# Driverless pallet truck, 1500 kg

**Who needs it and why**
- Warehouses and small factories that move pallets between dock, store and line all day, and can't staff the driving.
- The product is a low-lift fork truck without a driver. It finds its own way. Workers on foot give it jobs, read its state and scan labels at the truck.

**Load**
- 1500 kg, centred 600 mm from the forks' heel.
- Pallets 1000 x 1200 mm to ISO 6780, open below. Openings are 720 mm over both and 100 mm high.
- Raise the pallet's feet at least 90 mm off the floor, within 6 s.

**Size and movement**
- At most 1900 mm long, 900 mm wide, 2100 mm high and 450 kg.
- Turning radius at most 1650 mm.
- At least 1.6 m/s with full load on the level. Short dock ramps of 5%, where it must also stop and hold.

**Duty and place**
- Indoors, dry, smooth concrete.
- 4 hours between charges at a mean draw of 250 W. The sites' charging stations are 48 V.

**Safety and service**
- ISO 3691-4. People walk in the same aisles.
- An emergency stop within reach from either side.
- A truck without power can be pushed away, and its load set down.
- A worn drive tyre is changed without taking the drive out.

**Making**
- 200 a year.
- Our trade is sheet metal, welding and general machining. Our tumbling drum takes pieces up to 300 mm; longer ones have their edges broken by hand.

## Design

**Where 1500 kg stands**

The load decides the layout. A counterbalanced truck is out. About an axle at the heel, 1500 kg at 0.6 m makes 900 kg m, while 450 kg of truck, half a metre ahead at best, answers with about 225. So rollers near the fork tips must carry the load.

I put the rollers 975 mm behind the heel and one driven, steered wheel 280 mm ahead of it, a wheelbase of 1255. Of the 14.7 kN payload, 14.7 × 375/1255 = 4.4 kN goes to the drive wheel. With an estimated 2.3 kN from the empty truck it bears 6.7 kN, and each roller about 5.5 kN, or 5.8 with the forks up, when the rollers have swung 56 mm forward. The wheel is fixed in height, so its grip grows with the load. Two sprung castors only steady the body: each presses with about 345 N and gains 27 N a mm, so they take little from the tyre.

The forks are 680 over both and 85 high when lowered, which leaves 20 mm a side and 15 above in the pallet's openings. They are channels folded from 5 mm sheet, with a 12 mm rib inside each wall.

**Lifting heel and tips together**

I could put a cylinder in each fork, but then two flows must be matched to keep the pallet level. One cylinder at the heel with a linkage does it mechanically. As the fork frame rises, links to the chassis hold back two cranks. These turn and push rods along the forks, and the rods swing the roller arms down. A 140 mm arm turns through 56° for 120 mm of lift.

Everything lifted rises as far as the ram, so the ram needs (1500 + 140) × 9.81 = 16.1 kN before friction. A 55 mm plunger has 2376 mm², so that is 6.8 MPa. I estimate 8.7 with friction, stop the pump at 10 and open the relief valve at 11. A 45 mm plunger would need 10.1 MPa before any friction. At 11 MPa the barrel's thinnest pressed wall, at the seal groove, sees 11 × 65/(2 × 5.5) = 65 MPa. The cylinder stands between two ball seats, so two chromed 35 mm columns in bronze bushes do all the guiding.

Each push rod bears 5.5 × 140/35 = 22 kN. At 28 mm diameter and 905 between pins its Euler load is 76 kN. The rods' thrust comes back into the heel, so each crank lies between two 15 mm cheeks close to the line of its fork's sides, and a beam ties the fork roots. These pieces and the 8 mm heel plate are S355.

**A drive that turns in a 316 mm well**

An upright motor of 130 mm diameter would have to stand through the slewing ring, whose bore is 90. I lay the motor above the wheel instead, on one plate with two braces. Two spur stages of 17 and 76 teeth give 20 to 1. The bought motor gives 5 N m at 3000 rpm, so the wheel gets 95 N m after losses, or 826 N at 115 mm radius, and 2060 N at peak. Rolling at an assumed 2% takes 370 N.

The brake loads the teeth hardest: 16 N m × 4.47/0.017 m = 4.2 kN on the slow pinion, or 4200/(22 × 2 × 0.303) = 315 MPa in the tooth root. The gears are therefore case-hardened. The wheel is overhung, but its middle lies only 6.5 mm from that of the first 6207 bearing, which takes 7.5 kN when driving straight. Five screws free the wheel sideways, with the truck on two stands.

The wheel stands centred under the steering axis. Turning it at rest takes about 0.8 × 6.7 kN × 17.5 mm = 94 N m; the 400 W gearmotor and the 123-tooth ring gear give 205, at 100° a second. The six leads of the drive rise through the ring and arch over to a clip. Over 560 mm free length, 100° of steering twists them by less than 180° a metre.

The slewing ring hangs under a 20 mm plate, faced and bored loose and then screwed up against two ledges in the welded chassis. The wheel's load presses it onto them, and no weld draws the bearing's seat.

**Chassis, skin and eyes**

The chassis is a bulkhead with two upright towers, a deck and side bays. The battery stands on the left, and the power pack and contactors on the right. At 200 a year the chassis is nearly all laser-cut S235, folded or rolled where needed, welded, and reamed after welding wherever a pin or column must line up. Small pieces within a hand's reach are tumbled. Plates within reach that are over 300 mm get a 0.3 mm edge break by hand.

The white housing is vacuum-formed from 5 mm ABS, since 200 shells don't call for a steel mould. That asks for draft, 3° on the sides, round corners and a wall that may thin to 3 mm. The flared mouth of the front camera is sintered nylon.

A mast carries the navigation lidar, whose window lies 1858 to 1900 mm up, above most things that people park, with a screen centred 1479 up and a reader on a magnet. Two corner lidars look out through a slot under the housing. In the fork tips there is room only for a photoelectric sensor each, so the truck creeps at 0.3 m/s with its forks leading.

Motors, brake, bearings, power pack, battery, sensors and drives are bought. Leads from the fork frame hang in a slack loop through the bulkhead. The pressure hose stays on the chassis, with one bend of 100 mm radius.

**Putting it together, and getting back in**

Weld, ream and coat first. The drive is built on the bench and enters the chassis from below; wheel, steering motor and castors follow. Then come the cylinder and power pack. The fork frame arrives complete with its cranks and arms, the columns drop in from above, and the links are pinned. The forks are levelled at the threaded rod eyes. Electrics, mast and housing come last. For service the housing loses four screws and still hangs on two hooks until it is lifted off and its single plug undone. The battery then comes out forwards.

**Against the brief**

- Payload: to be tested. I estimate 185 MPa in the heel plate, and tips that move out by 1.4 mm.
- Pallet: met, 680 over the forks and 85 high. It can't climb bottom boards.
- Feet off the floor: met, 205 − 100 = 105 mm.
- Lift time: to be tested. The stroke takes 285 cm³, or 178 turns of the pump; 6 s needs 1780 rpm.
- Size: met, 1696 x 811 x 1900 mm, over bumper and charging contacts.
- Mass: 392 kg estimated, to be weighed.
- Turning radius: met, 1476 mm to the bumper's corner.
- Speed: met with the drive end leading, 1.8 m/s at rated motor speed, with 370 N needed of 826. With the forks leading it is missed: 0.3 m/s. Question to the buyer: is that enough for entering pallets and setting them down?
- 5% ramp: 930 + 370 = 1300 N is within the peak but above the continuous rating. Short ramps only, and the motor's heat is to be tested. The brake holds 16 × 20/0.115 = 2780 N, three times the slope's pull. Stopping downhill leaves 2780 − 930 = 1850 N, about 1 m/s² for 1892 kg; the tyre's grip and the stopping distance are to be tested.
- Running time: 48 × 27/250 = 5.2 h, met with a new battery. One aged to 80% should last 48 × 27 × 0.8/250 = 4.1 h, which is still to be tested; with 23 Ah it would be 3.5 h. The bay has little room to spare, but the cells, 1.3 kWh at about 250 Wh a litre, fill only 5.2 of the case's 12.8 litres.
- Charging: 48 V, through two contacts on the left side of the base. Their fit to the sites' stations is to be tested.
- Emergency stop: met, a button on each front corner, 115 mm in from the bumper's side and 766 up.
- ISO 3691-4: to be tested. With the forks leading, two single beams don't cover the truck's width, so how people are detected there has to be worked out before release.
- No power: missed while the wheel stands across, the rest to be tested. A key switch releases the brake from a 24 V supply plugged in beside it, but nothing is provided to steer the dead wheel by hand, so the truck rolls the way it last steered. The lowering knob is reached only with the housing off, which is slow. The steering motor needs a shaft end that a spanner can turn with the housing off; the room for it has to be worked out. The key springs back when let go, or a loaded truck on the ramp would roll off with 930 − 370 = 560 N. So one person holds it while another pushes. On the level that takes about 370 N with the load and 392 × 9.81 × 0.02 = 77 N without, before the drag of gears and motor, so the load is set down first.
- Tyre change: met, by five screws, with the front jacked up about 190 mm so that the 230 mm wheel comes out under the skirt. The only brake acts on the lifted wheel, so the empty truck's rollers are chocked first, and two stands then take its front, about 1.7 kN each. They are 210 mm high, and their 15 mm pegs enter two tubes welded under the deck. The jack goes 25 mm higher while they pass under the skirt. From about 180 mm on, the fork tips rest on the floor in place of the rollers. Chocks and stands come with each truck; the stands are still to be drawn.
- Yearly 200: the processes suit it; not costed.

Two weak spots remain. The fork sides drop to 11 mm above the floor round the arm pivots; with the forks down, the crest of a 5% ramp takes 0.05 × 162 × 1093/1255 = 7 of them. And as the drive tyre wears, somebody must take shims out above the castors.

**What holds up release**

The model that follows lacks two things, and can't be released without them: the steering motor's shaft end, and a way to detect people over the truck's whole width when the forks lead.

design.py (build123d, millimetres) builds the pieces and their assembly, and ends with product, the parts list, where each made piece names the folder of its shop programs. Part 1 of 5:

FILE: design.py
"""Autonomous pallet truck, 1500 kg. X runs across the truck, Y along the forks from the heel, Z up."""

import math
from functools import cache

from build123d import *


def sin(angle):
    return math.sin(math.radians(angle))


def cos(angle):
    return math.cos(math.radians(angle))


def tan(angle):
    return math.tan(math.radians(angle))


def polar(radius, angle, centre=(0, 0)):
    return centre[0] + radius * cos(angle), centre[1] + radius * sin(angle)


def circle_of(count, radius, first=0, centre=(0, 0)):
    return [polar(radius, first + 360 * k / count, centre) for k in range(count)]


def pair(x, y=0):
    return [(x, y), (-x, y)]


def four(x, y, centre=(0, 0)):
    return [(centre[0] + i * x, centre[1] + j * y) for i in (1, -1) for j in (1, -1)]


SIDES = (1, -1)  # right, left
PITCH = {3: 0.5, 4: 0.7, 5: 0.8, 6: 1, 8: 1.25, 10: 1.5, 12: 1.75}
CLEAR = {3: 3.4, 4: 4.5, 5: 5.5, 6: 6.6, 8: 9, 10: 11, 12: 13.5}
RUN = 0.06  # play of a running fit, off the shaft
SNUG, TIGHT = 0.012, 0.035  # oversize of a shaft in a bearing or pinion (k6) and in a pressed hub (r6)
SEAM = 0.2  # root gap of a weld along a curve or a slant
EDGE = 0.3  # edge break of pieces that a hand can reach and that are too large to tumble; on sheet it is made with a hand beveller

# Base
BASE_HALF, BASE_FRONT, BASE_REAR, BASE_R = 395, -466, -70, 106
BASE_FACET_X, BASE_FACET, SKIRT_SEAM = 180, 3, 1.5
SKIRT_Z, SKIRT_T = 42, 4  # the seam along its top is dressed round by hand
DECK_TOP, DECK_T = 172, 8
STAND_AT, STAND_Z, STAND_BORE, STAND_D = (335, -135), 44, 30, 40  # seats for two stands, which hold the front while the tyre is changed
BUMPER_H, BUMPER_T = 25, 10
LENS_X, LENS_Y, LENS_Z, LENS_H, LENS_T = 265, -300, 140, 28, 4
LENS_SLOT = 14
RECESS_W, RECESS_H, RECESS_Z, RECESS_DEPTH, RECESS_THROAT = 112, 46, 140, 8, (80, 28)
RECESS_SCREWS = pair(45, -452)
CHARGE_Y, CHARGE_Z, CHARGE_SCREW = -200, 110, 58
SHROUD_LINE = [(298, -111), (298, -334, 6), (188, -444, 6)]
SHROUD_H, SHROUD_T = 56, 3
GUARD_W, GUARD_H = 330, 150  # the shroud's front rises behind the housing, and keeps fingers from the drive
LIDAR_AT, LIDAR_SCREW = (325, -385), 16

# White housing
HOUSING_Z, HOUSING_FRONT, HOUSING_HALF, HOUSING_R = 220, -462, 371, 80
HOUSING_WALL = 3  # formed from 5 mm sheet, which thins unevenly to about this
FRONT_LEAN, SIDE_LEAN, DRAFT = 1.5, 1.2, 3
REAR_FOOT, REAR_LEAN = -170, 3
ROOF = [(-450, 735, 752, 110, 240), (-200, 758, 790, 140, 225)]  # y, shoulder, ridge, half width of the ridge's top and foot
ROOF_EDGE, ROOF_KNEE = 14, 70
PAD_Y, PAD_SLOPE, PAD_RAMP = -338, 1.5, 22  # each stop button stands on a flat pad, from which a ramp climbs to the shoulder
RELIEF_X, RELIEF_Z, RELIEF_RISE, RELIEF_DEPTH = 156, 516, 0.19, 6
STRIP_W, STRIP_H, STRIP_Z, STRIP_DEPTH = 550, 36, 630, 3
STOP_AT, STOP_HOLE = (290, -385), 22.5
HOUSING_SCREWS = [(-218, 390), (-218, 690)]
HOOK_X, HOOK_W, HOOK_T, HOOK_PAD, HOOK_LIP = 100, 40, 2, 50, 10  # the housing hangs on the shroud when its screws are out

# Chassis
WALL_Y, WALL_T, WALL_TOP, CAP_T, CAP_FRONT = -105, 6, 772, 12, -196
WALL_FACE = WALL_Y - WALL_T
POST_FRONT, POST_NOTCH = -240, (-200, 262)  # the notch lets a reamer and the link's pin in from the side
BUTTONS, BUTTON_D = [(-160, 560 + 46 * k) for k in range(4)], 16
RELEASE_AT, SUPPLY_AT = (-160, 690), (-160, 735)  # the key switch that releases the brake, and its socket for 24 V, on the left post
EYES = pair(278, -180)
TOWER_X, TOWER_T, TOWER_FRONT, TOWER_TOP = 170, 10, -420, 715
SHELF_Z, SHELF_T = 272, 8
TOWER_WINDOW, TRIM_T, TRIM_LEG = (-235, 590, 130, 190, 20), 1.5, 4  # the way of the leads from bay to bay, and its rubber edging
DRIVE_PLATE_Z, DRIVE_PLATE_T, DRIVE_PLATE_HALF = 437, 20, 162
DRIVE_TOP = DRIVE_PLATE_Z + DRIVE_PLATE_T
LEDGE_Y, LEDGE_L, LEDGE_W, LEDGE_T = -316, 168, 34, 12  # the wheel's load presses the drive plate up against two ledges
LEDGE_HOLES = [(TOWER_X - 22, y) for y in (-69, 0, 69)]
LEDGE_SCREWS = [(s * x, LEDGE_Y + y) for s in SIDES for x, y in LEDGE_HOLES]
SPOT = 1  # depth of a faced seat
WELL_R = 158  # the opening in which the drive turns

STEER_AT, STEER_RANGE = (0, -280), 100
WHEEL_D, WHEEL_W, RIM_D, WHEEL_BORE, WHEEL_WEB = 230, 70, 190, 60, 16
WHEEL_SCREWS = circle_of(5, 42.5, 36)
MODULE, BACKLASH = 2, 0.15
PINION_TEETH, GEAR_TEETH, GEAR_W, GEAR_BOSS = 17, 76, 22, 2
STAGE = GEAR_TEETH / PINION_TEETH
CENTRES = MODULE * (PINION_TEETH + GEAR_TEETH) / 2
AXLE_Z = WHEEL_D / 2
LAY_Z, MOTOR_Z = AXLE_Z + CENTRES, AXLE_Z + 2 * CENTRES
JOURNAL, SEAT_D, SEAT_W = 25, 52, 15  # the layshaft's bearings, 6205
END_CAP_D, END_CAP_W, END_CAP_T = 42, 7, 1.5  # shuts the bore through which an anvil backs the first bearing's inner ring while the layshaft is pressed in
AXLE_D, AXLE_SEAT_D, AXLE_SEAT_W, AXLE_FLOAT = 35, 72, 17, 0.2  # the axle's bearings, 6207
SPACER_D, SEAL_D, SEAL_W = 42, 55, 7  # shaft seal to DIN 3760
HUB_BORE, HUB_FLANGE, HUB_FLANGE_T = 30, 110, 14
CARRIER_D, CARRIER_FLANGE, CARRIER_FLANGE_T, CARRIER_SCREWS = 84, 124, 14, circle_of(6, 53, 30)
LEG_X, LEG_HALF, LEG_TOP, GEAR_PLATE_T = 42, 96, 385, 25
BRACE_Y, BRACE_T, BRACE_L, BRACE_H, BRACE_SCREWS = 70, 20, 104, 160, (-48, -14)
BRACE_BACK_ZS, TOE_Z, TOE_W, TOE_H = (345, 307), 240, 28, 34  # two screws come through the gear plate into a brace, and one through its toe into the plate
MOTOR_X, CASE_X = LEG_X + SPOT, LEG_X + GEAR_PLATE_T
CASE_DEPTH, CASE_FLOOR, CASE_BOSS = 53, 6, 14
CASE_BOSS_ENDS, CASE_POCKET, NIPPLE_Z, BREATHER_Z = [(0, LAY_Z, 34), (0, MOTOR_Z, 20)], (24, 8), 278, 254
CASE_ROOMS = [(AXLE_Z, 81), (LAY_Z, 81), (MOTOR_Z, 24)]
CASE_OUTLINE = [(88, 27, 22), (88, 260, 60), (52, 335, 18), (-52, 335, 18), (-88, 260, 60), (-88, 27, 22)]
CASE_SCREWS = pair(70, 45) + pair(78, (AXLE_Z + LAY_Z) / 2) + pair(38, 316)
CASE_DOWELS, DOWEL = [(-70, 270), (50, 39)], 6
FIRST_STAGE_X = 95
LAY_END = FIRST_STAGE_X + GEAR_W + GEAR_BOSS + SEAT_W
LAY_FLOAT = 0.5
MOTOR_D, MOTOR_L, MOTOR_PILOT, MOTOR_SHAFT = 130, 125, 60, 14
MOTOR_SCREWS, BRAKE_SCREWS = circle_of(4, 50, 45), circle_of(3, 56)
TOOLING_HOLES = [(-28, 342), (2, 342), (8, 290)]
LEG_SCREWS, LEG_DOWELS = (-80, -48, 48, 80), (-64, 64)
RING_TEETH, STEER_TEETH, STEER_REDUCER, RING_GEAR_T, RING_GEAR_BORE = 123, 24, 35, 25, 60
RING_Z = LEG_TOP + RING_GEAR_T
RING_BORE, RING_RACE, RING_D, RING_PILOT, RING_H = 90, 144, 200, 156, 25
RING_SEAT_D, RING_SEAT_Z = RING_D + 4, DRIVE_PLATE_Z + SPOT
INNER_SCREWS, OUTER_SCREWS = circle_of(8, 58, 22.5), circle_of(8, 89, 22.5)
STEER_MOTOR_ANGLE, STEER_NOSE, STEER_SHAFT = 45, 70, 16
STEER_MOTOR_AT = polar(MODULE * (RING_TEETH + STEER_TEETH) / 2, STEER_MOTOR_ANGLE, STEER_AT)
STEER_MOTOR_SCREWS = four(38, 38)
STOP_R, STOP_ANGLE, STOP_PIN, STOP_PIN_DEPTH, STOP_SWING = 110, 225, 10, 20, 110
STOP_SCREWS = [polar(STOP_R, STOP_ANGLE + s * STOP_SWING, STEER_AT) for s in SIDES]
ZERO_AT = polar(STOP_R, STOP_ANGLE, STEER_AT)
MOTOR_NM, MOTOR_RPM, STEER_NM = 5, 3000, 1.27
BUNDLE_R, ARCH_TOP = 8, 708  # the leads of the drive rise round the steering axis, and arch over to a clip on the left tower
CLIP_D, CLIP_T, CLIP_W, CLIP_SPACER, CLIP_SCREW = 24, 2, 15, 3, (-314, 538)
CLIP_X = CLIP_SPACER + CLIP_T + CLIP_D / 2 - TOWER_X

CASTER_AT, CASTER_H, CASTER_D, CASTER_W, CASTER_TRAIL = (280, -345), 98, 75, 35, 30
CASTER_TOP, CASTER_SCREWS, CASTER_PIN_X, CASTER_PLATE_T = (84, 68), four(33, 25), 62, 8
SHIM_T, SHIMS = 3, 2  # one shim comes out on each side for every 3 that the tyre has worn
CASTER_Z, CASTER_DROOP, CASTER_RISE = CASTER_H + SHIMS * SHIM_T, 5, 12
CASTER_PIN, SLEEVE_BORE, SLEEVE_D, SLEEVE_L, SLEEVE_COLLAR = 20, 20.5, 25, 44, 3
SPRING_D, SPRING_WIRE, SPRING_COILS, SPRING_FREE = 38, 4, 5, 62  # each caster bears 345 N on a level floor, and 27 N more for each mm that it rises
POST_Z, SPRING_Z = CASTER_Z - CASTER_DROOP, CASTER_Z + CASTER_PLATE_T + SLEEVE_COLLAR
SPRING_L = DECK_TOP - DECK_T - SPRING_Z

# Fork frame: it enters a 1000 x 1200 pallet to ISO 6780 that is open below (on skids or feet), with openings 720 over both and 100 high.
# It isn't made to climb bottom boards, and is too wide for a EUR pallet's short side.
LIFT = 120
FORK_X, FORK_W, FORK_L, FORK_TOP, FORK_BOTTOM, FORK_T, FORK_R = 255, 170, 1220, 85, 25, 5, 6
TIP_Y, TIP_HALF, TIP_BOTTOM = 1090, 48, 35
WINDOW_W, WINDOW_L, WINDOW_Y = 112, 250, 920
RIB_L, RIB_T = 1065, 12
HEEL_HALF, HEEL_TOP, HEEL_T, HEEL_DEPTH, CHEEK_T, HEAD_T = 350, 630, 8, 97, 15, 20
CHEEK_X = HEEL_HALF - CHEEK_T
INNER_CHEEK_Y, LUG_Y = -84, -80  # their front edges
INNER_CHEEK_X, COPE, ROD_NOTCH = 185, 25, 50  # each crank lies between two cheeks, in line with its fork's sides
BEAM_W, BEAM_T = 52, 15
HEAD_Z = HEEL_TOP - HEAD_T
EYE_SENSOR, TIP_SENSOR_Z, HEEL_SENSOR_Z, TIP_LEAD = 18, 58, 112, (214, 68)  # the heel sensor meets the deck of a pallet 144 high, standing or carried
LIFT_Y, COLUMN_X, COLUMN_D, COLUMN_FOOT = -52, 290, 35, 25
LUG_Z, LUG_T, COLUMN_CAP_T, COLUMN_CAP_SCREW = 160, 20, 4, 30
GUIDE_ZS, GUIDE_T, GUIDE_HALF, GUIDE_REAR, GUIDE_BUSH = (310, 570), 20, 328, -14, 39
GUSSET_H, COLUMN_PLAY = 65, 0.1
SERVICE_AT, SERVICE_W, SERVICE_H, SERVICE_T = (155, 400), 270, 150, 2  # reaches the hose and the power pack's screws
SERVICE_SCREWS = four(SERVICE_W / 2 + 10, SERVICE_H / 2 - 10, SERVICE_AT)
PROX_D, PROX_GAP = 12, 3
LIMITS = [(320, -HEEL_DEPTH, HEAD_Z + 6), (320, LUG_Y, LUG_Z + LUG_T + LIFT - 5)]  # where the switches meet the head plate (down) and a column lug (up)

# Lift linkage, as (y, z) with the forks down, all but the roller
ROLLER_D, ROLLER_W, ARM_L, ARM_LUG, ARM_LUG_ANGLE, ARM_T, ARM_GAP = 74, 93, 140, 36, 100, 15, 99
ARM_PIVOT, ARM_PIN, ARM_BUSH, LOBE_R = (835, 29), 20, 23, 18
ARM_TILT = math.degrees(math.asin((ROLLER_D / 2 - ARM_PIVOT[1]) / ARM_L))
ROLLER_AT = polar(ARM_L, ARM_TILT, ARM_PIVOT)
ROD_TIP = polar(ARM_LUG, ARM_TILT + ARM_LUG_ANGLE, ARM_PIVOT)
CRANK_AT, CRANK_SHAFT, CRANK_BUSH, CRANK_BUSH_L, CRANK_TUBE, CRANK_T, CLEVIS = (LIFT_Y, 100), 30, 34, 30, 45, 12, 33
CRANK_FLOAT, ARM_SHIM = 1.5, 1.5  # a crank finds its place beside its link; an arm gets up to two shim rings a side, as its fork has room
LEVER, CRANK_ARM = polar(175, 163), polar(49, 238)
LEVER_TIP = (CRANK_AT[0] + LEVER[0], CRANK_AT[1] + LEVER[1])
ROD_HEEL = (CRANK_AT[0] + CRANK_ARM[0], CRANK_AT[1] + CRANK_ARM[1])
LINK_L, LINK_ANGLE, LINK_W, LINK_R = 92, 92, 31, 17
ANCHOR = polar(LINK_L, LINK_ANGLE, LEVER_TIP)
PIN_D, PIN_BUSH, PIN_BUSH_L, PIN_GROOVE = 16, 18, 25, 12  # groove for DIN 6799
PIN_SPARE, PIN_SHIM = 3, 1.2  # a welded clevis comes out 55 to 59.8 wide; none to four shim rings fill what is left under the clip
CIRCLIP_D, CIRCLIP_T, CIRCLIP_PLAY, CIRCLIP_ROOM = 19, 1.2, 1, 30  # DIN 471 for the arm's pivot pin; its play to the rib, and the notch for it in the fork's side
SPRING_PIN, SPRING_PIN_L = 5, 40  # ISO 8752, through an arm's nose and the roller's axle
KEEPER_L, KEEPER_W, KEEPER_T, KEEPER_BITE, KEEPER_STUB = 64, 22, 5, 5, 12  # a plate after DIN 15058 lies in a slot of each crank shaft, on its unloaded side
KEEPER_Y, KEEPER_HOLES = LIFT_Y + CRANK_SHAFT / 2 - KEEPER_BITE, [(12, s * 22) for s in SIDES]
KEEPER_SCREWS = [(KEEPER_Y + y, CRANK_AT[1] + z) for y, z in KEEPER_HOLES]
ROD_D, ROD_THREAD, ROD_PITCH, ROD_THREAD_L, ROD_START = 28, 22, 1.5, 48, 28
EYE_R, EYE_L, ROD_SLEEVE_D, ROD_SLEEVE_FLAT = 15, 56, 34, 13
ROD_SPAN = math.dist(ROD_HEEL, ROD_TIP)
ROD_TILT = math.degrees(math.atan2(ROD_TIP[1] - ROD_HEEL[1], ROD_TIP[0] - ROD_HEEL[0]))
ROD_L = ROD_SPAN - ROD_START - ROD_SLEEVE_FLAT
CLEVIS_XS = [s * FORK_X + x for s in SIDES for x in (CLEVIS / 2, -CLEVIS / 2 - CRANK_T)]

# Cylinder, all: a plunger between two ball seats, so that the columns alone guide the forks
RAM_D, BORE, BARREL_D, CYLINDER_BASE_H, CYLINDER_SPIGOT = 55, 62, 76, 26, 33
BASE_THREAD, BASE_THREAD_L, FINE = 66, 13, 1.5
COLLAR_D, COLLAR_H, RAM_NOSE, RAM_NOSE_L, RAM_FLATS = 60, 9, 48, 10, 41
LAND_D, LAND_L, RAM_BUSH, RAM_BUSH_L, WIPER_D, WIPER_H = 55.4, 24, 60, 30, 65, 7
BALL_D, BALL_H, BALL_R, CUSHION_T = 24, 7, 17, 3  # spherical washer and seat to DIN 6319, for M12
CYLINDER_Z = GUIDE_ZS[0] + GUIDE_T + BALL_H
BARREL_Z = CYLINDER_Z + CYLINDER_BASE_H
RAM_Z = BARREL_Z + CYLINDER_SPIGOT
BARREL_STEP = CYLINDER_SPIGOT + COLLAR_H + LIFT
BARREL_L = BARREL_STEP + LAND_L + RAM_BUSH_L + WIPER_H
RAM_L = HEAD_Z - BALL_H - RAM_Z
PORT_D, PORT_PITCH, PORT_Z, PORT_FACE = 13.157, 1.337, 13, 36  # G1/4, ISO 228
OIL_WAY, OIL_WAY_X = 6, 20
STUB_D, STUB_END, STUB_THREAD_L, HOSE_END_L = 14, 26, 10, 42  # 24 degree cone 8L, ISO 8434-1
HOSE_R, HOSE_SLOPE = 100, 45  # the least bend radius of a DN6 hose to EN 853
BASE_SEAL_GROOVE, ROD_SEAL_GROOVE = (CYLINDER_BASE_H + 25, 4, 57.3), (BARREL_STEP + 8, 8.5, 65)  # start, width, diameter
LIFT_MPA, RELIEF_MPA = 10, 11  # 1500 kg takes 8.7 with the friction of the linkage; the pump is switched off at the first, the relief opens at the second

# Mast
MAST_W, MAST_D, MAST_T, MAST_Y, MAST_TOP = 90, 50, 4, -158, 1720
MAST_FACE = MAST_Y - MAST_D / 2
FOOT_W, FOOT_D, FOOT_Y, FOOT_TOP, FOOT_R, FOOT_T = 250, 90, -150, 925, 47, 3
FLANGE_T, FLANGE_SCREWS, LEAD_HOLE = 12, four(95, 24, (0, FOOT_Y)), (64, FOOT_Y)
MAST_Z = WALL_TOP + FLANGE_T
FOOT_PLAY, FOOT_SCREWS = 1.5, pair(60, WALL_TOP + FLANGE_T / 2)  # the cover slips over mast and flange, and is screwed to the flange by its back
MAST_BORE, PLUG_T, PLUG_SCREWS = 34, 10, pair(31, MAST_Y)
GROMMET_Z, GROMMET_D = 808, 12
COIL_X, COIL_R, COIL_TURNS, COIL_PITCH = 165, 27, 7, 9  # the spare length of the reader's lead
MAST_BUTTONS, STATUS_Z, MAST_LAMP_Z, BLANK_Z = pair(13, 1000), 1300, 1312, 1610
SCREEN_W, SCREEN_H, SCREEN_Z, SCREEN_TILT, SCREEN_OUT, BEZEL_T = 292, 218, 1479, 7, 54, 14
GLASS_W, GLASS_H, BEZEL_SCREWS = 252, 160, four(134, 96)
SLIP = 1  # play on each side of screen, camera and tray; the coats and a washer, slipped in at each screw, take it up
PAN_T, PAN_SCREWS, SCREEN_SCREW, SCREEN_BACK_W = 2, four(25, 60), 85, 280
PAN_W, PAN_H = SCREEN_BACK_W + 2 * (SLIP + PAN_T), 206
HOOD_W, HOOD_FRONT, HOOD_REAR, HOOD_Z, HOOD_TOP, HOOD_R, HOOD_T = 170, -228, -84, 1700, 1812, 32, 2
HOOD_SCREWS, TRAY_T = [(-208, 1707), (-104, 1707)], 4
HOOD_SLIT, HOOD_SLIT_H, HOOD_LEAD = 1.5, 70, (40, 1766)  # the back is welded in above two slits, which leave the sides free to spring
ANTENNAS = pair(66, MAST_Y)
CAMERA_Y, CAMERA_TILT, CAMERA_FOOT_Y, CAMERA_UP, CAMERA_W, BRACKET_T = -186, 15, -198, 42, 124, 2
BRACKET_SCREWS = pair(MAST_W / 2 + 5, CAMERA_FOOT_Y)
TOP_LIDAR_Y, TOP_LIDAR_SCREWS, LEVEL_T, HEIGHT = -142, four(22, 22), 4, 1900
HOLDER_Y, HOLDER_Z, HOLDER_T, HOLDER_SCREWS = -165, 1200, 4, [(-146, 1185), (-146, 1215)]
SCANNER_AT, SCANNER_T = (120, 1160), 40
MAGNET_AT, MAGNET_D, MAGNET_T = (-6, HOLDER_Z - SCANNER_AT[1], 0), 35, 10

PANEL_Y, PANEL_T, PANEL_HALF, PANEL_Z = -330, 4, 186, 498
PANEL_WINDOWS, WINDOW_Z = (87, 138), 695
PANEL_SCREWS = four(TOWER_X + TOWER_T / 2, 100, (0, (PANEL_Z + TOWER_TOP) / 2))
BATTERY_X, BATTERY_SIZE, BATTERY_FEET = -272, (164, 230, 340), [(-272, -150), (-272, -300)]
BATTERY_FRONT, BATTERY_TOP = WALL_FACE - BATTERY_SIZE[1], SHELF_Z + SHELF_T + BATTERY_SIZE[2]
STRAP_X, STRAP_W, STRAP_T, STRAP_EAR, STRAP_PAD = -245, 50, 2, 22, 3  # the pads are squeezed from 4
PACK_AT, PACK_SCREWS, PACK_PORT, PACK_PORT_L = (255, 435), [(5, 15), (5, -15)], (-27, 0), 23
BOARD_AT, BOARD_W, BOARD_H, BOARD_T, STANDOFF = (112, 595), 110, 150, 1.6, 10
BOARD_HOLES = [(i * (BOARD_W / 2 - 5), j * (BOARD_H / 2 - 5)) for i in (1, 0, -1) for j in (1, 0, -1) if i or j]
RISER, RISER_D, WELL_RISER, BUMPER_LEAD = (144, -418), 32, (-129, -182), (-150, SKIRT_Z + 12)  # holes for cables
SOCKET_AT, SOCKET_D = (36, 698), 16  # takes all the housing's leads
FORK_LEAD, FORK_LEAD_D = (-110, 270), 26
EAR, EAR_T = 12, 4
UNITS = {  # centre on its plate; width, height and depth between its two ears
    "traction drive": ((-112, 595), (110, 160, 55)),
    "steering drive": ((-5, 595), (70, 130, 45)),
    "computer": ((-80, 672), (150, 110, 50)),
    "converter": ((-115, 516), (80, 80, 40)),
    "safety controller": ((-10, 518), (110, 80, 75)),
    "main fuse": ((-275, 705), (50, 60, 32)),
    "main contactor": ((215, -285), (46, 52, 70)),
    "pump contactor": ((285, -285), (46, 52, 70)),
    "fuse": ((258, -380), (50, 60, 32)),
    "precharge resistor": ((334, -285), (28, 50, 26)),
}

UP, DOWN, RIGHT, LEFT, REAR, FORE = (0, 0, 1), (0, 0, -1), (1, 0, 0), (-1, 0, 0), (0, 1, 0), (0, -1, 0)


# ---------------------------------------------------------------- places and features


def at(x, y, z, axis=UP, x_dir=None):
    """A place whose own Z lies along axis. On a lying axis its own X points up."""
    return Plane((x, y, z), x_dir=x_dir or (RIGHT if abs(axis[2]) > 0.9 else UP), z_dir=axis).location


def across(x, y=0, z=0):
    """For a plate drawn in (y, z), whose thickness runs to the right from x."""
    return at(x, y, z, RIGHT, REAR)


def facing(y, x=0, z=0):
    """For a plate drawn in (x, z), whose thickness runs toward the drive end from y."""
    return at(x, y, z, FORE, RIGHT)


def outline(*corners):
    """A polygon of (x, y) or (x, y, radius)."""
    with BuildSketch() as sketch:
        Polygon(*(c[:2] for c in corners), align=None)
        for x, y, radius in (c for c in corners if len(c) == 3):
            fillet(sketch.vertices().sort_by_distance((x, y, 0))[0], radius)
    return sketch.sketch


def mirrored(half):
    """The right half of a line, and then its left half."""
    return [*half, *((-c[0], *c[1:]) for c in reversed(half))]


def beside(line, distance):
    """The line moved to its left. Bends of line give their inside radius; those of the result, the same radius and then their turn, above 0 to the left."""
    ways = [(Vector(*b[:2]) - Vector(*a[:2])).normalized() for a, b in zip(line, line[1:])]
    moved = []
    for corner, a, b in zip(line, [ways[0], *ways], [*ways, ways[-1]]):
        point = Vector(*corner[:2]) + Vector(-a.Y - b.Y, a.X + b.X) * (distance / (1 + a.dot(b)))
        moved.append((point.X, point.Y, *corner[2:], a.cross(b).Z))
    return moved


def folded(line, thickness):
    """The section of a folded sheet that lies to the left of line: (x, y), or (x, y, inside radius) at a bend."""
    near = [(*c[:2], c[2] + thickness * (c[3] > 0)) if len(c) == 4 else c[:2] for c in beside(line, 0)]
    far = [(*c[:2], c[2] + thickness * (c[3] < 0)) if len(c) == 4 else c[:2] for c in beside(line, thickness)]
    return outline(*near, *reversed(far))


def lever(a, b):
    """Two circles (x, y, radius) and the web between their tangents."""
    way = math.degrees(math.atan2(b[1] - a[1], b[0] - a[0]))
    spread = math.degrees(math.acos((a[2] - b[2]) / math.dist(a[:2], b[:2])))
    with BuildSketch() as sketch:
        with BuildLine():
            big = ThreePointArc(*(polar(a[2], way + turn, a) for turn in (spread, 180, -spread)))
            small = ThreePointArc(*(polar(b[2], way + turn, b) for turn in (-spread, 0, spread)))
            Line(big @ 1, small @ 0)
            Line(small @ 1, big @ 0)
        make_face()
    return sketch.sketch


def holes(d, points):
    with Locations(*points):
        Circle(d / 2, mode=Mode.SUBTRACT)


def window(x, y, width, height, radius):
    with Locations((x, y)):
        RectangleRounded(width, height, radius, mode=Mode.SUBTRACT)


def rod(d, length, *places, mode=Mode.ADD):
    """A cylinder that stands on each place."""
    with Locations(*places):
        Cylinder(d / 2, length, align=(Align.CENTER, Align.CENTER, Align.MIN), mode=mode)


def bore(d, depth, *places):
    """A flat-bottomed hole below each place."""
    with Locations(*places):
        Cylinder(d / 2, depth, align=(Align.CENTER, Align.CENTER, Align.MAX), mode=Mode.SUBTRACT)


def block(width, depth, height, radius, *places, mode=Mode.ADD):
    """A block with round upright edges that stands on each place."""
    with BuildPart() as part:
        with BuildSketch():
            RectangleRounded(width, depth, radius) if radius else Rectangle(width, depth)
        extrude(amount=height)
    with Locations(*places):
        add(part.part, mode=mode)


def edges_broken(blank, thickness):
    """A sheet piece with its outline and windows chamfered on both faces."""
    with BuildPart() as part:
        add(blank)
        sides = [f for f in part.faces() if 2 * f.area > thickness * sum(e.length for e in f.edges())]
        rims = [e for f in sides for e in f.edges() if not e.is_closed]
        chamfer([e for e in rims if rims.count(e) == 1], EDGE)
    return part.part


def turned(profile):
    """A profile of (diameter, z) revolved about Z."""
    with BuildPart() as part:
        with BuildSketch(Plane.XZ):
            Polygon(*((d / 2, z) for d, z in profile), align=None)
        revolve(axis=Axis.Z)
    return part.part


def drill_point(d):
    return d / 2 / tan(59)


def drilled(d, depth, *places):
    with Locations(*places):
        add(turned([(0, 0), (d, 0), (d, -depth), (0, -depth - drill_point(d))]), mode=Mode.SUBTRACT)


def tapped(d, depth, *places, pitch=None):
    """A blind thread, drilled three pitches deeper."""
    pitch = pitch or PITCH[d]
    drilled(round((d - pitch) * 10 + 0.01) / 10, depth + 3 * pitch, *places)
    bore(d, depth, *places)


def bar(d, length, edge=1):
    """The profile of a plain pin."""
    return [(0, 0), (d - 2 * edge, 0), (d, edge), (d, length - edge), (d - 2 * edge, length), (0, length)]


def tube(inside, outside, length, edge=0.5):
    return [(inside, 0), *bar(outside, length, edge)[1:-1], (inside, length)]


def teeth(count):
    """Involute teeth of 20 degrees, the first on +X."""
    pitch_r = MODULE * count / 2
    base_r, root_r, tip_r = pitch_r * cos(20), pitch_r - 1.25 * MODULE, pitch_r + MODULE

    def half(r):
        roll = math.acos(min(base_r / r, 1))
        return math.degrees((math.pi * MODULE / 2 - BACKLASH) / (2 * pitch_r) + tan(20) - math.radians(20) - math.tan(roll) + roll)

    start = max(base_r, root_r)
    flank = (start, (2 * start + tip_r) / 3, tip_r)
    edges = []
    for k in range(count):
        middle, step = 360 * k / count, 360 / count
        for s in (-1, 1):
            edges.append(Edge.make_three_point_arc(*(polar(r, middle + s * half(r)) for r in flank)))
            if start > root_r:
                edges.append(Edge.make_line(*(polar(r, middle + s * half(r)) for r in (root_r, start))))
        edges.append(Edge.make_three_point_arc(*(polar(tip_r, middle + s * half(tip_r)) for s in (-1, 0, 1))))
        edges.append(Edge.make_three_point_arc(*(polar(root_r, middle + a) for a in (half(root_r), step / 2, step - half(root_r)))))
    return Face(Wire(edges))


KEYS = {14: (5, 5, 3, 2.3), 16: (5, 5, 3, 2.3), 20: (6, 6, 3.5, 2.8), 25: (8, 7, 4, 3.3), 30: (8, 7, 4, 3.3)}  # DIN 6885: width, height, depth in shaft and hub


def keyway(d, length, both=False):
    """Through a hub, on +X or on both sides."""
    width, _, _, depth = KEYS[d]
    with Locations(*(Rot(0, 0, turn) for turn in (0, 180)[:1 + both])):
        Box(d / 2 + depth, width, length, align=(Align.MIN, Align.CENTER, Align.MIN), mode=Mode.SUBTRACT)


def key_place(d, z, side=1):
    return at(side * (d / 2 - KEYS[d][2]), 0, z, (side, 0, 0))


def key_seat(d, length, z, side=1):
    """In a shaft, on +X or -X, with its middle at z."""
    with Locations(key_place(d, z, side)):
        add(make_key(d, length), mode=Mode.SUBTRACT)


def ears(name):
    """The two screws of an electrical unit, on its plate."""
    (x, y), (_, height, _) = UNITS[name]
    return [(x, y + s * (height + EAR) / 2) for s in SIDES]


# ---------------------------------------------------------------- white housing


def front_y(z):
    return HOUSING_FRONT + (z - HOUSING_Z) * tan(FRONT_LEAN)


def side_x(y, z):
    return HOUSING_HALF - (z - HOUSING_Z) * tan(SIDE_LEAN) + (y - front_y(z)) * tan(DRAFT)


def rear_y(z):
    return REAR_FOOT - (z - HOUSING_Z) * tan(REAR_LEAN)


def on_side(s, y, z, inset=0):
    """A place on the housing's side, or inset behind it; its Z points out and its Y up."""
    point = Vector(side_x(y, z), y, z)
    along, up = Vector(tan(DRAFT), 1, 0), Vector(side_x(y, z + 1), y, z + 1) - point
    out = along.cross(up).normalized()
    point -= out * inset
    return Plane((s * point.X, point.Y, point.Z), x_dir=(along.X, s, 0), z_dir=(s * out.X, out.Y, out.Z)).location


def pad_z(y):
    return ROOF[0][1] + (y - ROOF[0][0]) * tan(PAD_SLOPE)


def on_shoulder(s, inset=0):
    """The place of a stop button; the gaps of its guard face the corner."""
    x, y = STOP_AT
    return Pos(s * x, y, pad_z(y)) * Rot(PAD_SLOPE, 0, 0) * Pos(0, 0, -inset) * Rot(0, 0, -45 * s)


STRIP_PLANE = Plane((0, front_y(STRIP_Z), STRIP_Z), x_dir=RIGHT, z_dir=(0, -cos(FRONT_LEAN), sin(FRONT_LEAN)))


def relief(inset):
    """What sets the lower right corner back; its edges are gentle ramps."""

    def section(shift, height, depth):
        y = front_y(height) + depth + inset
        x0, x1 = RELIEF_X + shift - 0.11 * inset, side_x(y, height) - inset - depth / 2 + 1
        with BuildLine() as corner:
            FilletPolyline((x0 + 30, y), (x1, y), (x1 + 15, y + 150), radius=HOUSING_R + RELIEF_DEPTH - inset)
        arc = corner.edges().filter_by(GeomType.CIRCLE)[0]

        def lifted(x, y):
            return Vector(x, y, height + RELIEF_RISE * (x - RELIEF_X))

        arc = sorted((lifted(p.X, p.Y) for p in (arc @ 0, arc @ 0.5, arc @ 1)), key=lambda p: p.X)
        rest = [(x1 + 15, y + 150), (x1 + 40, y + 150), (x1 + 40, y - 30), (x0 - 6, y - 30), (x0 - 6, y - 8), (x0 + 30, y)]
        rest = [arc[2], *(lifted(*p) for p in rest), arc[0]]
        return Wire([Edge.make_three_point_arc(*arc), *(Edge.make_line(a, b) for a, b in zip(rest, rest[1:]))])

    z = RELIEF_Z + 0.16 * inset
    rows = [(0, 100, RELIEF_DEPTH), (0, z - 50, RELIEF_DEPTH), (3, z - 30, RELIEF_DEPTH), (12, z - 15, RELIEF_DEPTH), (12, z + 15, -5)]
    return Solid.make_loft([section(*row) for row in rows], ruled=True)


@cache
def housing_body(inset):
    """The housing as a solid, running on past its trim lines; inset by the wall it is the forming tool."""
    with BuildPart() as body:
        for z in (150, 850):
            with BuildSketch(Plane.XY.offset(z)):
                y = front_y(z) + inset
                add(outline(*mirrored([(side_x(y, z) - inset, y, HOUSING_R - inset), (side_x(-130, z) - inset, -130)])))
        loft(ruled=True)
        for y in (-480, PAD_Y, PAD_Y + PAD_RAMP, -120):
            share = (y - ROOF[0][0]) / (ROOF[1][0] - ROOF[0][0])
            shoulder, ridge, top, foot = (a + share * (b - a) for a, b in zip(ROOF[0][1:], ROOF[1][1:]))
            shoulder = pad_z(y) if y <= PAD_Y else shoulder
            shift = inset * tan(math.degrees(math.atan2(ridge - shoulder, foot - top)) / 2)
            with BuildSketch(Plane.XZ.offset(-y)):
                knees = [(foot - shift, shoulder - inset, ROOF_KNEE + inset), (top - shift, ridge - inset, ROOF_KNEE - inset)]
                add(outline(*mirrored([(420, 100), (420, shoulder - inset), *knees])))
        loft(ruled=True, mode=Mode.INTERSECT)
        rim = [e for e in body.edges() if min(v.Z for v in e.vertices()) > 700 and e.center().Y < -135]
        fillet([e for e in rim if e.center().Y < -400 or abs(e.center().X) > 340], ROOF_EDGE - inset)
        add([relief(inset), relief(inset).mirror(Plane.YZ)], mode=Mode.SUBTRACT)
        for depth, more in ((STRIP_DEPTH, 1), (-1, 13)):
            more += 0.16 * inset
            with BuildSketch(STRIP_PLANE.offset(-inset - depth)):
                RectangleRounded(STRIP_W + 2 * more, STRIP_H + 2 * more, 8 + more)
        loft(mode=Mode.SUBTRACT)
    return body.part


# The middle hole behind the strip takes its lead; all three hold the shell while it is trimmed
STRIP_LEADS = [STRIP_PLANE.offset(-STRIP_DEPTH).location * Pos(x, 0) for x in (STRIP_W / 2 - 30, 0, 30 - STRIP_W / 2)]


def make_housing():
    with BuildPart() as part:
        add(housing_body(0))
        add(housing_body(HOUSING_WALL), mode=Mode.SUBTRACT)
        with BuildSketch(Plane.YZ):
            add(outline((-500, HOUSING_Z), (REAR_FOOT, HOUSING_Z), (rear_y(820), 820), (-500, 820)))
        extrude(amount=420, both=True, mode=Mode.INTERSECT)
        bore(STOP_HOLE, 8, *(on_shoulder(s, -2) for s in SIDES))
        bore(8, 8, *(on_side(s, y, z, -2) for s in SIDES for y, z in HOUSING_SCREWS), *(p * Pos(0, 0, 2) for p in STRIP_LEADS))
    return part.part


GUARD_TOP = DECK_TOP + GUARD_H


def make_housing_hook():
    """Bonded inside the housing's front; its lip drops behind the shroud."""
    back, top = SHROUD_LINE[-1][1] + SHROUD_T + 2, GUARD_TOP + HOOK_PAD
    wall = [front_y(z) + HOUSING_WALL for z in (top, GUARD_TOP)]
    with BuildPart() as part:
        with BuildSketch():
            add(folded([(wall[0], top), (wall[1], GUARD_TOP, HOOK_T), (back, GUARD_TOP, HOOK_T), (back, GUARD_TOP - HOOK_LIP)], HOOK_T))
        extrude(amount=HOOK_W)
    return part.part


def make_front_lens():
    with BuildPart() as part:
        with BuildSketch():
            RectangleRounded(STRIP_W, STRIP_H, 8)
        extrude(amount=2)
    return part.part


# ---------------------------------------------------------------- chassis


def base_y(x):
    return BASE_FRONT + (x - BASE_FACET_X) * tan(BASE_FACET)


def base_line(rear=BASE_REAR):
    """The outside of the skirt, from its left end round the front."""
    return mirrored([(-BASE_HALF, rear), (-BASE_HALF, base_y(BASE_HALF), BASE_R), (-BASE_FACET_X, BASE_FRONT, 6)])


def corner_line(short=0, out=0):
    """The outside of the skirt round the right corner, against the way of base_line, and moved out."""
    x = LENS_X + short
    line = [(BASE_HALF, LENS_Y - short), (BASE_HALF, base_y(BASE_HALF), BASE_R + SKIRT_T + out), (x, base_y(x))]
    return [c[:-1] for c in beside(line, out)]


def skirt_blank():
    """The flat front of the base, between its two seams."""
    with BuildPart() as part:
        with BuildSketch():
            add(outline(*mirrored([(BASE_FACET_X - SKIRT_SEAM / 2, SKIRT_Z), (BASE_FACET_X - SKIRT_SEAM / 2, DECK_TOP)])))
            window(0, RECESS_Z, RECESS_W, RECESS_H, 4)
            holes(8, [BUMPER_LEAD])
        extrude(amount=SKIRT_T)
    return part.part


def make_skirt():
    return edges_broken(skirt_blank(), SKIRT_T)


def side_skirt(s):
    """A side of the base with its rolled corner; the left one carries the charging contacts."""
    x = BASE_FACET_X + SKIRT_SEAM / 2
    with BuildPart() as part:
        with BuildSketch():
            add(folded([(x, base_y(x)), *base_line()[-2:]], SKIRT_T))
        extrude(amount=DECK_TOP - SKIRT_Z)
        with BuildSketch(Plane.XY.offset(LENS_Z - LENS_SLOT / 2 - SKIRT_Z)):
            add(folded(corner_line(8, -SKIRT_T - 1), SKIRT_T + 2))
        extrude(amount=LENS_SLOT, mode=Mode.SUBTRACT)
        if s < 0:
            mirror(about=Plane.YZ, mode=Mode.REPLACE)
            for d, y in ((24, 0), (4, CHARGE_SCREW), (4, -CHARGE_SCREW)):
                bore(d, SKIRT_T, at(-BASE_HALF, CHARGE_Y + y, CHARGE_Z - SKIRT_Z, LEFT))
    return part.part


def make_right_skirt():
    return edges_broken(side_skirt(1), SKIRT_T)


def make_left_skirt():
    return edges_broken(side_skirt(-1), SKIRT_T)


MOUTH_DEPTH = RECESS_DEPTH - 0.5  # clear of the camera, which hangs on the deck
MOUTH_LAND = 1.5  # the throat is straight before it flares


def make_camera_mouth():
    """Flares from the base camera's face to the front of the skirt; its ears are bonded behind the skirt."""
    width, height = RECESS_W - 0.6, RECESS_H - 0.6
    with BuildPart() as part:
        block(width, height, MOUTH_DEPTH, 4, (0, 0, 0))
        block(width + 16, height, MOUTH_DEPTH - SKIRT_T, 4, (0, 0, 0))
        block(*RECESS_THROAT, MOUTH_LAND, 3, (0, 0, 0), mode=Mode.SUBTRACT)
        with BuildSketch(Plane.XY.offset(MOUTH_LAND)):
            RectangleRounded(*RECESS_THROAT, 3)
        with BuildSketch(Plane.XY.offset(MOUTH_DEPTH)):
            RectangleRounded(width - 3, height - 3, 3)
        loft(mode=Mode.SUBTRACT)
    return part.part


def make_corner_lens():
    with BuildPart() as part:
        with BuildSketch():
            add(folded(corner_line(), LENS_T))
        extrude(amount=LENS_H / 2, both=True)
        fillet([e for e in part.edges() if abs(e.length - LENS_T) < 0.01], 6)
    return part.part


CASTER_PINS = [(s * CASTER_AT[0] + x, CASTER_AT[1]) for s in SIDES for x in (CASTER_PIN_X, -CASTER_PIN_X)]
LEVER_SLOT = CLEVIS + 2 * CRANK_T + 20


def deck_blank():
    inset = SKIRT_T + SEAM
    rim = [(*c[:2], BASE_R - SEAM) if c[2] == BASE_R else c[:2] for c in beside(base_line(), inset)]
    rim[2:4] = [(x, BASE_FRONT + SKIRT_T) for x, _ in rim[2:4]]
    slot = [(FORK_X + LEVER_SLOT / 2, WALL_Y), (FORK_X + LEVER_SLOT / 2, -250, 8), (FORK_X - LEVER_SLOT / 2, -250, 8), (FORK_X - LEVER_SLOT / 2, WALL_Y)]
    with BuildPart() as part:
        with BuildSketch():
            add(outline(*rim, *mirrored([(HEEL_HALF + 8, BASE_REAR), (HEEL_HALF + 8, WALL_Y, 4), *slot])))
            holes(2 * WELL_R, [STEER_AT])
            holes(CASTER_PIN, CASTER_PINS)
            holes(CLEAR[4], RECESS_SCREWS)
            holes(RISER_D, pair(*RISER))
        extrude(amount=DECK_T)
    return part.part


def make_deck():
    return edges_broken(deck_blank(), DECK_T)


def make_stand_seat():
    """A tube under the deck, whose open end drops over a stand's peg."""
    return turned(tube(STAND_BORE, STAND_D, DECK_TOP - DECK_T - STAND_Z))


def make_shroud():
    with BuildPart() as part:
        with BuildSketch():
            add(folded(mirrored(SHROUD_LINE)[::-1], SHROUD_T))
        extrude(amount=SHROUD_H)
        with BuildSketch(Plane.XZ.offset(-SHROUD_LINE[-1][1])):
            add(outline(*arch(GUARD_W, SHROUD_H, GUARD_H, 12)))
        extrude(amount=-SHROUD_T)
    return part.part


def post_x(y, z):
    """Where a plate stops short of the inside of a post."""
    return side_x(y, z) - HOUSING_WALL - WALL_T - SEAM


def bulkhead_blank():
    top, slot_top = WALL_TOP - CAP_T, DECK_TOP + 68
    slot = [(FORK_X - LEVER_SLOT / 2, DECK_TOP), (FORK_X - LEVER_SLOT / 2, slot_top, 6), (FORK_X + LEVER_SLOT / 2, slot_top, 6), (FORK_X + LEVER_SLOT / 2, DECK_TOP)]
    with BuildPart() as part:
        with BuildSketch():
            add(outline(*mirrored([*slot, (post_x(WALL_FACE, DECK_TOP), DECK_TOP), (post_x(WALL_FACE, top), top)])))
            holes(PROX_D, [(x, z) for x, _, z in LIMITS])
            holes(CLEAR[8], [(PACK_AT[0] + x, PACK_AT[1] + z) for x, z in PACK_SCREWS])
            holes(24, [(PACK_AT[0] + PACK_PORT[0], PACK_AT[1] + PACK_PORT[1])])
            holes(FORK_LEAD_D, [FORK_LEAD])
            holes(4, ears("computer") + ears("converter") + ears("safety controller") + ears("main fuse"))
            holes(6, [(STRAP_X, BATTERY_TOP + STRAP_EAR)])
        extrude(amount=WALL_T)
    return part.part


def make_bulkhead():
    return edges_broken(bulkhead_blank(), WALL_T)


def post_place(s):
    return on_side(s, WALL_Y, DECK_TOP, HOUSING_WALL + WALL_T) * Pos(0, 0.3, 0)


def post(s):
    """A side of the dark wall. It lies in the plane of the housing's side, which is screwed to it."""

    def flat(y, z):
        point = (post_place(s).inverse() * on_side(s, y, z)).position
        return point.X, point.Y

    top = WALL_TOP - CAP_T
    notch = [(POST_FRONT, POST_NOTCH[1]), POST_NOTCH, (POST_NOTCH[0], 226)]
    corners = [(WALL_Y, top), (CAP_FRONT + 2, top), (CAP_FRONT + 2, 732), (POST_FRONT, 732), *notch, (-150, 226)]
    with BuildPart() as part:
        with BuildSketch():
            add(outline((0, 0), *(flat(*c) for c in corners), (flat(*corners[-1])[0], 0)))
            holes(6, [flat(*p) for p in HOUSING_SCREWS])
            holes(BUTTON_D, [flat(*p) for p in (BUTTONS if s > 0 else [RELEASE_AT, SUPPLY_AT])])
        extrude(amount=WALL_T)
    return part.part


def make_right_post():
    return edges_broken(post(1), WALL_T)


def make_left_post():
    return edges_broken(post(-1), WALL_T)


def cap_blank():
    with BuildPart() as part:
        with BuildSketch():
            add(outline(*mirrored([(side_x(y, WALL_TOP) - HOUSING_WALL, y, 3) for y in (CAP_FRONT, WALL_Y)])))
            holes(10, FLANGE_SCREWS)
            holes(10, EYES)
            holes(MAST_BORE, [(0, MAST_Y)])
            holes(14, [LEAD_HOLE])
        extrude(amount=CAP_T)
    return part.part


def make_cap():
    return edges_broken(cap_blank(), CAP_T)


def make_cap_fin():
    """Beside the mast's foot the dark wall rises with the housing's ridge, and closes it behind."""
    _, _, ridge, top, foot = ROOF[1]
    with BuildPart() as part:
        with BuildSketch():
            add(outline((FOOT_W / 2 + 2, WALL_TOP), (foot + 15, WALL_TOP), (foot + 15, WALL_TOP + 3), (top + 12, ridge + 10, 40), (FOOT_W / 2 + 2, ridge + 10)))
        extrude(amount=WALL_T)
    return part.part


def make_tower():
    nose = DRIVE_TOP + LEDGE_T + 10
    with BuildPart() as part:
        with BuildSketch():
            add(outline((TOWER_FRONT, DECK_TOP), (WALL_FACE, DECK_TOP), (WALL_FACE, WALL_TOP - CAP_T), (CAP_FRONT + 8, WALL_TOP - CAP_T),
                        (CAP_FRONT - 20, TOWER_TOP, 10), (PANEL_Y, TOWER_TOP), (PANEL_Y, nose), (TOWER_FRONT, nose, 12)))
            window(*TOWER_WINDOW)
            window(-280, 360, 180, 100, 20)
            holes(24, [ANCHOR])  # lets a drift reach the link's pin
            holes(6, [CLIP_SCREW])
        extrude(amount=TOWER_T)
        tapped(5, 12, *(at(PANEL_Y, z, TOWER_T / 2, LEFT) for x, z in PANEL_SCREWS if x > 0))
    return part.part


def make_ledge():
    """The pair is screwed to a jig plate while it is welded to the towers."""
    with BuildPart() as part:
        with BuildSketch():
            add(outline((TOWER_X, -LEDGE_L / 2), (TOWER_X, LEDGE_L / 2), (TOWER_X - LEDGE_W, LEDGE_L / 2, 8), (TOWER_X - LEDGE_W, -LEDGE_L / 2, 8)))
            holes(CLEAR[10], LEDGE_HOLES)
        extrude(amount=LEDGE_T)
    return part.part

def make_drive_plate():
    """Holds slewing ring and steering gearbox at their distance. It is screwed into the finished chassis, clear of the ledges' welds."""
    with BuildPart() as part:
        with BuildSketch():
            add(outline(*mirrored([(DRIVE_PLATE_HALF, TOWER_FRONT + 15, 5), (DRIVE_PLATE_HALF, WALL_FACE - 3, 5)])))
            holes(10, LEDGE_SCREWS)
            holes(RING_PILOT, [STEER_AT])
            holes(CLEAR[8], [(x + STEER_AT[0], y + STEER_AT[1]) for x, y in OUTER_SCREWS])
            holes(STEER_NOSE, [STEER_MOTOR_AT])
            holes(6, [(x + STEER_MOTOR_AT[0], y + STEER_MOTOR_AT[1]) for x, y in STEER_MOTOR_SCREWS])
            holes(12, STOP_SCREWS)
            holes(PROX_D, [ZERO_AT])
            holes(FORK_LEAD_D, [WELL_RISER])
        extrude(amount=DRIVE_PLATE_T)
        bore(RING_SEAT_D, SPOT, at(*STEER_AT, 0, DOWN))
    return part.part


def shelf(s):
    """The floor of a side bay; a corner lidar hangs under it."""
    corners = [(TOWER_X + TOWER_T, WALL_FACE), (post_x(WALL_FACE, SHELF_Z + SHELF_T), WALL_FACE), (post_x(POST_FRONT, SHELF_Z + SHELF_T), POST_FRONT),
               (356, -440, 70), (TOWER_X + TOWER_T, -440, 8)]
    with BuildSketch() as sketch:
        add(outline(*((s * c[0], *c[1:]) for c in corners)))
        holes(CLEAR[4], [(s * LIDAR_AT[0], LIDAR_AT[1] + k * LIDAR_SCREW) for k in SIDES])
    return sketch.sketch


def make_battery_shelf():
    with BuildPart() as part:
        with BuildSketch():
            add(shelf(-1))
            holes(20.5, BATTERY_FEET)
            holes(6, [(STRAP_X, BATTERY_FRONT - STRAP_EAR)])
        extrude(amount=SHELF_T)
    return part.part


def make_pump_shelf():
    with BuildPart() as part:
        with BuildSketch():
            add(shelf(1))
            holes(4, ears("main contactor") + ears("pump contactor") + ears("fuse") + ears("precharge resistor"))
        extrude(amount=SHELF_T)
    return part.part


def make_link_lug():
    y, z = ANCHOR
    with BuildPart() as part:
        with BuildSketch():
            add(outline((WALL_FACE, SHELF_Z), (y - 24, SHELF_Z), (y - 24, z - 22, 18), (y + 20, z - 22, 30), (WALL_FACE, SHELF_Z - 26)))
            holes(PIN_D, [ANCHOR])
        extrude(amount=CRANK_T)
    return part.part


def guide_plate():
    with BuildSketch() as sketch:
        add(outline(*mirrored([(GUIDE_HALF, WALL_Y), (GUIDE_HALF, GUIDE_REAR, 20)])))
        holes(GUIDE_BUSH, pair(COLUMN_X, LIFT_Y))
    return sketch.sketch


def make_lower_guide():
    with BuildPart() as part:
        with BuildSketch():
            add(guide_plate())
            holes(CLEAR[12], [(0, LIFT_Y)])
        extrude(amount=GUIDE_T)
    return part.part


def make_gusset():
    """Carries the cylinder's thrust from the lower guide through the bulkhead into a tower."""
    z, y = GUIDE_ZS[0], GUIDE_REAR - 6
    with BuildPart() as part:
        with BuildSketch():
            add(outline((WALL_Y, z), (WALL_Y, z - GUSSET_H), (WALL_Y + 10, z - GUSSET_H), (y, z - 10), (y, z)))
        extrude(amount=TOWER_T)
    return part.part


def make_upper_guide():
    with BuildPart() as part:
        with BuildSketch():
            add(guide_plate())
            window(0, LIFT_Y + 30, BARREL_D + 8, BARREL_D + 68, BARREL_D / 2 + 3)
        extrude(amount=GUIDE_T)
    return part.part


def make_caster_plate():
    with BuildPart() as part:
        with BuildSketch():
            add(outline(*mirrored([(45, -38, 10), (CASTER_PIN_X + 21, -16, 12), (CASTER_PIN_X + 21, 16, 12), (45, 38, 10)])))
            holes(SLEEVE_D, pair(CASTER_PIN_X))
            holes(6, CASTER_SCREWS)
        extrude(amount=CASTER_PLATE_T)
    return part.part


def make_caster_shim():
    with BuildPart() as part:
        with BuildSketch():
            RectangleRounded(*CASTER_TOP, 8)
            holes(CLEAR[6], CASTER_SCREWS)
        extrude(amount=SHIM_T)
    return part.part


CASTER_PIN_L, SPRING_GUIDE = CASTER_DROOP + SLEEVE_L + CASTER_RISE, SPRING_D - 2 * SPRING_WIRE - 1
SLEEVE = [(SLEEVE_BORE, 0), (SLEEVE_D - 1, 0), (SLEEVE_D + 0.06, 1), (SLEEVE_D + 0.06, CASTER_PLATE_T), (SPRING_D + 1, CASTER_PLATE_T),
          (SPRING_D + 1, CASTER_PLATE_T + SLEEVE_COLLAR), (SPRING_GUIDE - 1, CASTER_PLATE_T + SLEEVE_COLLAR), (SPRING_GUIDE - 1, SLEEVE_L - 1),
          (SPRING_GUIDE - 2, SLEEVE_L), (SLEEVE_BORE, SLEEVE_L)]
PIN_SEAT, PIN_TOP = DECK_TOP - DECK_T - POST_Z, DECK_TOP - POST_Z
CASTER_POST = [(0, 0), (CASTER_PIN - 2, 0), (CASTER_PIN, 1), (CASTER_PIN, CASTER_PIN_L), (SPRING_GUIDE, CASTER_PIN_L), (SPRING_GUIDE, PIN_SEAT),
               (CASTER_PIN - 0.1, PIN_SEAT), (CASTER_PIN - 0.1, PIN_TOP - 3), (CASTER_PIN - 6, PIN_TOP), (0, PIN_TOP)]


def make_caster_post():
    with BuildPart() as part:
        add(turned(CASTER_POST))
        tapped(10, 20, at(0, 0, 0, DOWN))
    return part.part


def make_caster_sleeve():
    return turned(SLEEVE)


def make_caster_spring():
    return make_ring(SPRING_D - 2 * SPRING_WIRE, SPRING_D, SPRING_L)


def make_panel():
    with BuildPart() as part:
        with BuildSketch():
            add(outline(*mirrored([(PANEL_HALF, PANEL_Z, 5), (PANEL_HALF, TOWER_TOP, 5)])))
            holes(CLEAR[5], PANEL_SCREWS)
            holes(SOCKET_D, [SOCKET_AT])
            holes(4, ears("traction drive") + ears("steering drive"))
            holes(4.2, [(BOARD_AT[0] + x, BOARD_AT[1] + z) for x, z in BOARD_HOLES])
            for x in PANEL_WINDOWS:
                window(x, WINDOW_Z, 42, 22, 8)
        extrude(amount=PANEL_T)
    return part.part


def make_battery_strap():
    _, depth, height = BATTERY_SIZE
    front, top = -depth - STRAP_PAD, height + STRAP_PAD
    with BuildPart() as part:
        with BuildSketch():
            add(folded([(-depth - STRAP_EAR - 12, 0), (front, 0, 3), (front, top, 3), (0, top, 3), (0, height + STRAP_EAR + 12)], STRAP_T))
        extrude(amount=STRAP_W)
        bore(CLEAR[6], STRAP_T, at(-depth - STRAP_EAR, STRAP_T, STRAP_W / 2, REAR), at(-STRAP_T, height + STRAP_EAR, STRAP_W / 2, LEFT))
    return part.part


def make_io_board():
    with BuildPart() as part:
        with BuildSketch():
            Rectangle(BOARD_W, BOARD_H)
            holes(3.2, BOARD_HOLES)
        extrude(amount=BOARD_T)
    return part.part


# ---------------------------------------------------------------- drive and steering


MOTOR_HOLES = [(x, MOTOR_Z + y) for x, y in MOTOR_SCREWS]
CARRIER_HOLES = [(-y, AXLE_Z + x) for x, y in CARRIER_SCREWS]
SPOT_FACES = [(CARRIER_FLANGE + 2, AXLE_Z), (MOTOR_D + 2, MOTOR_Z)]
BRACE_BACK_HOLES, TOE_HOLES = [p for z in BRACE_BACK_ZS for p in pair(BRACE_Y + BRACE_T / 2, z)], pair(BRACE_Y + BRACE_T / 2, TOE_Z)
BEARING_RELIEF, CAP_BORE_8, CAP_BORE_10, CAP_BORE_6 = (44, 2), (15, 9), (18, 11), (11, 7)  # diameter, depth


def gear_plate_blank():
    """The one leg of the drive: the wheel is overhung, and comes off sideways."""
    t = GEAR_PLATE_T
    with BuildPart() as part:
        with BuildSketch():
            add(outline(*mirrored([(LEG_HALF, CASE_OUTLINE[0][1], 26), (LEG_HALF, LEG_TOP)])))
            holes(CARRIER_D, [(0, AXLE_Z)])
            holes(END_CAP_D, [(0, LAY_Z)])
            holes(MOTOR_PILOT, [(0, MOTOR_Z)])
            holes(CLEAR[8], MOTOR_HOLES + CARRIER_HOLES)
            holes(CLEAR[10], BRACE_BACK_HOLES)
            holes(6, CASE_SCREWS)
            holes(DOWEL, CASE_DOWELS)
        extrude(amount=t)
        bore(SEAT_D, SEAT_W, (0, LAY_Z, t))
        bore(*CAP_BORE_8, *((*p, t) for p in MOTOR_HOLES + CARRIER_HOLES))
        for d, z in SPOT_FACES:
            bore(d, SPOT, at(0, z, 0, DOWN))
        tapped(10, 15, *(at(*p, 0, DOWN) for p in TOE_HOLES))
        tapped(10, 18, *(at(y, LEG_TOP, t / 2, REAR) for y in LEG_SCREWS))
        drilled(DOWEL, 13, *(at(y, LEG_TOP, t / 2, REAR) for y in LEG_DOWELS))
    return part.part


def make_gear_plate():
    return edges_broken(gear_plate_blank(), GEAR_PLATE_T)


def make_leg_brace():
    """Screwed to the gear plate beside the motor, while both stand on their seating edges on a surface plate; then screwed under the steering gear."""
    foot, end = LEG_TOP - BRACE_H, LEG_X - BRACE_L
    with BuildPart() as part:
        with BuildSketch():
            add(outline((LEG_X, foot), (LEG_X, LEG_TOP), (end, LEG_TOP), (end, LEG_TOP - 40, 20), (LEG_X - TOE_W, foot + TOE_H, 10), (LEG_X - TOE_W, foot)))
            holes(CLEAR[8], TOOLING_HOLES)
        extrude(amount=BRACE_T)
        tapped(10, 18, *(at(x, LEG_TOP, BRACE_T / 2, REAR) for x in BRACE_SCREWS), *(at(LEG_X, z, BRACE_T / 2, RIGHT) for z in BRACE_BACK_ZS))
        bore(CLEAR[10], TOE_W, at(LEG_X, TOE_Z, BRACE_T / 2, RIGHT))
    return part.part


CASE_SEAT = LAY_END + LAY_FLOAT - CASE_X
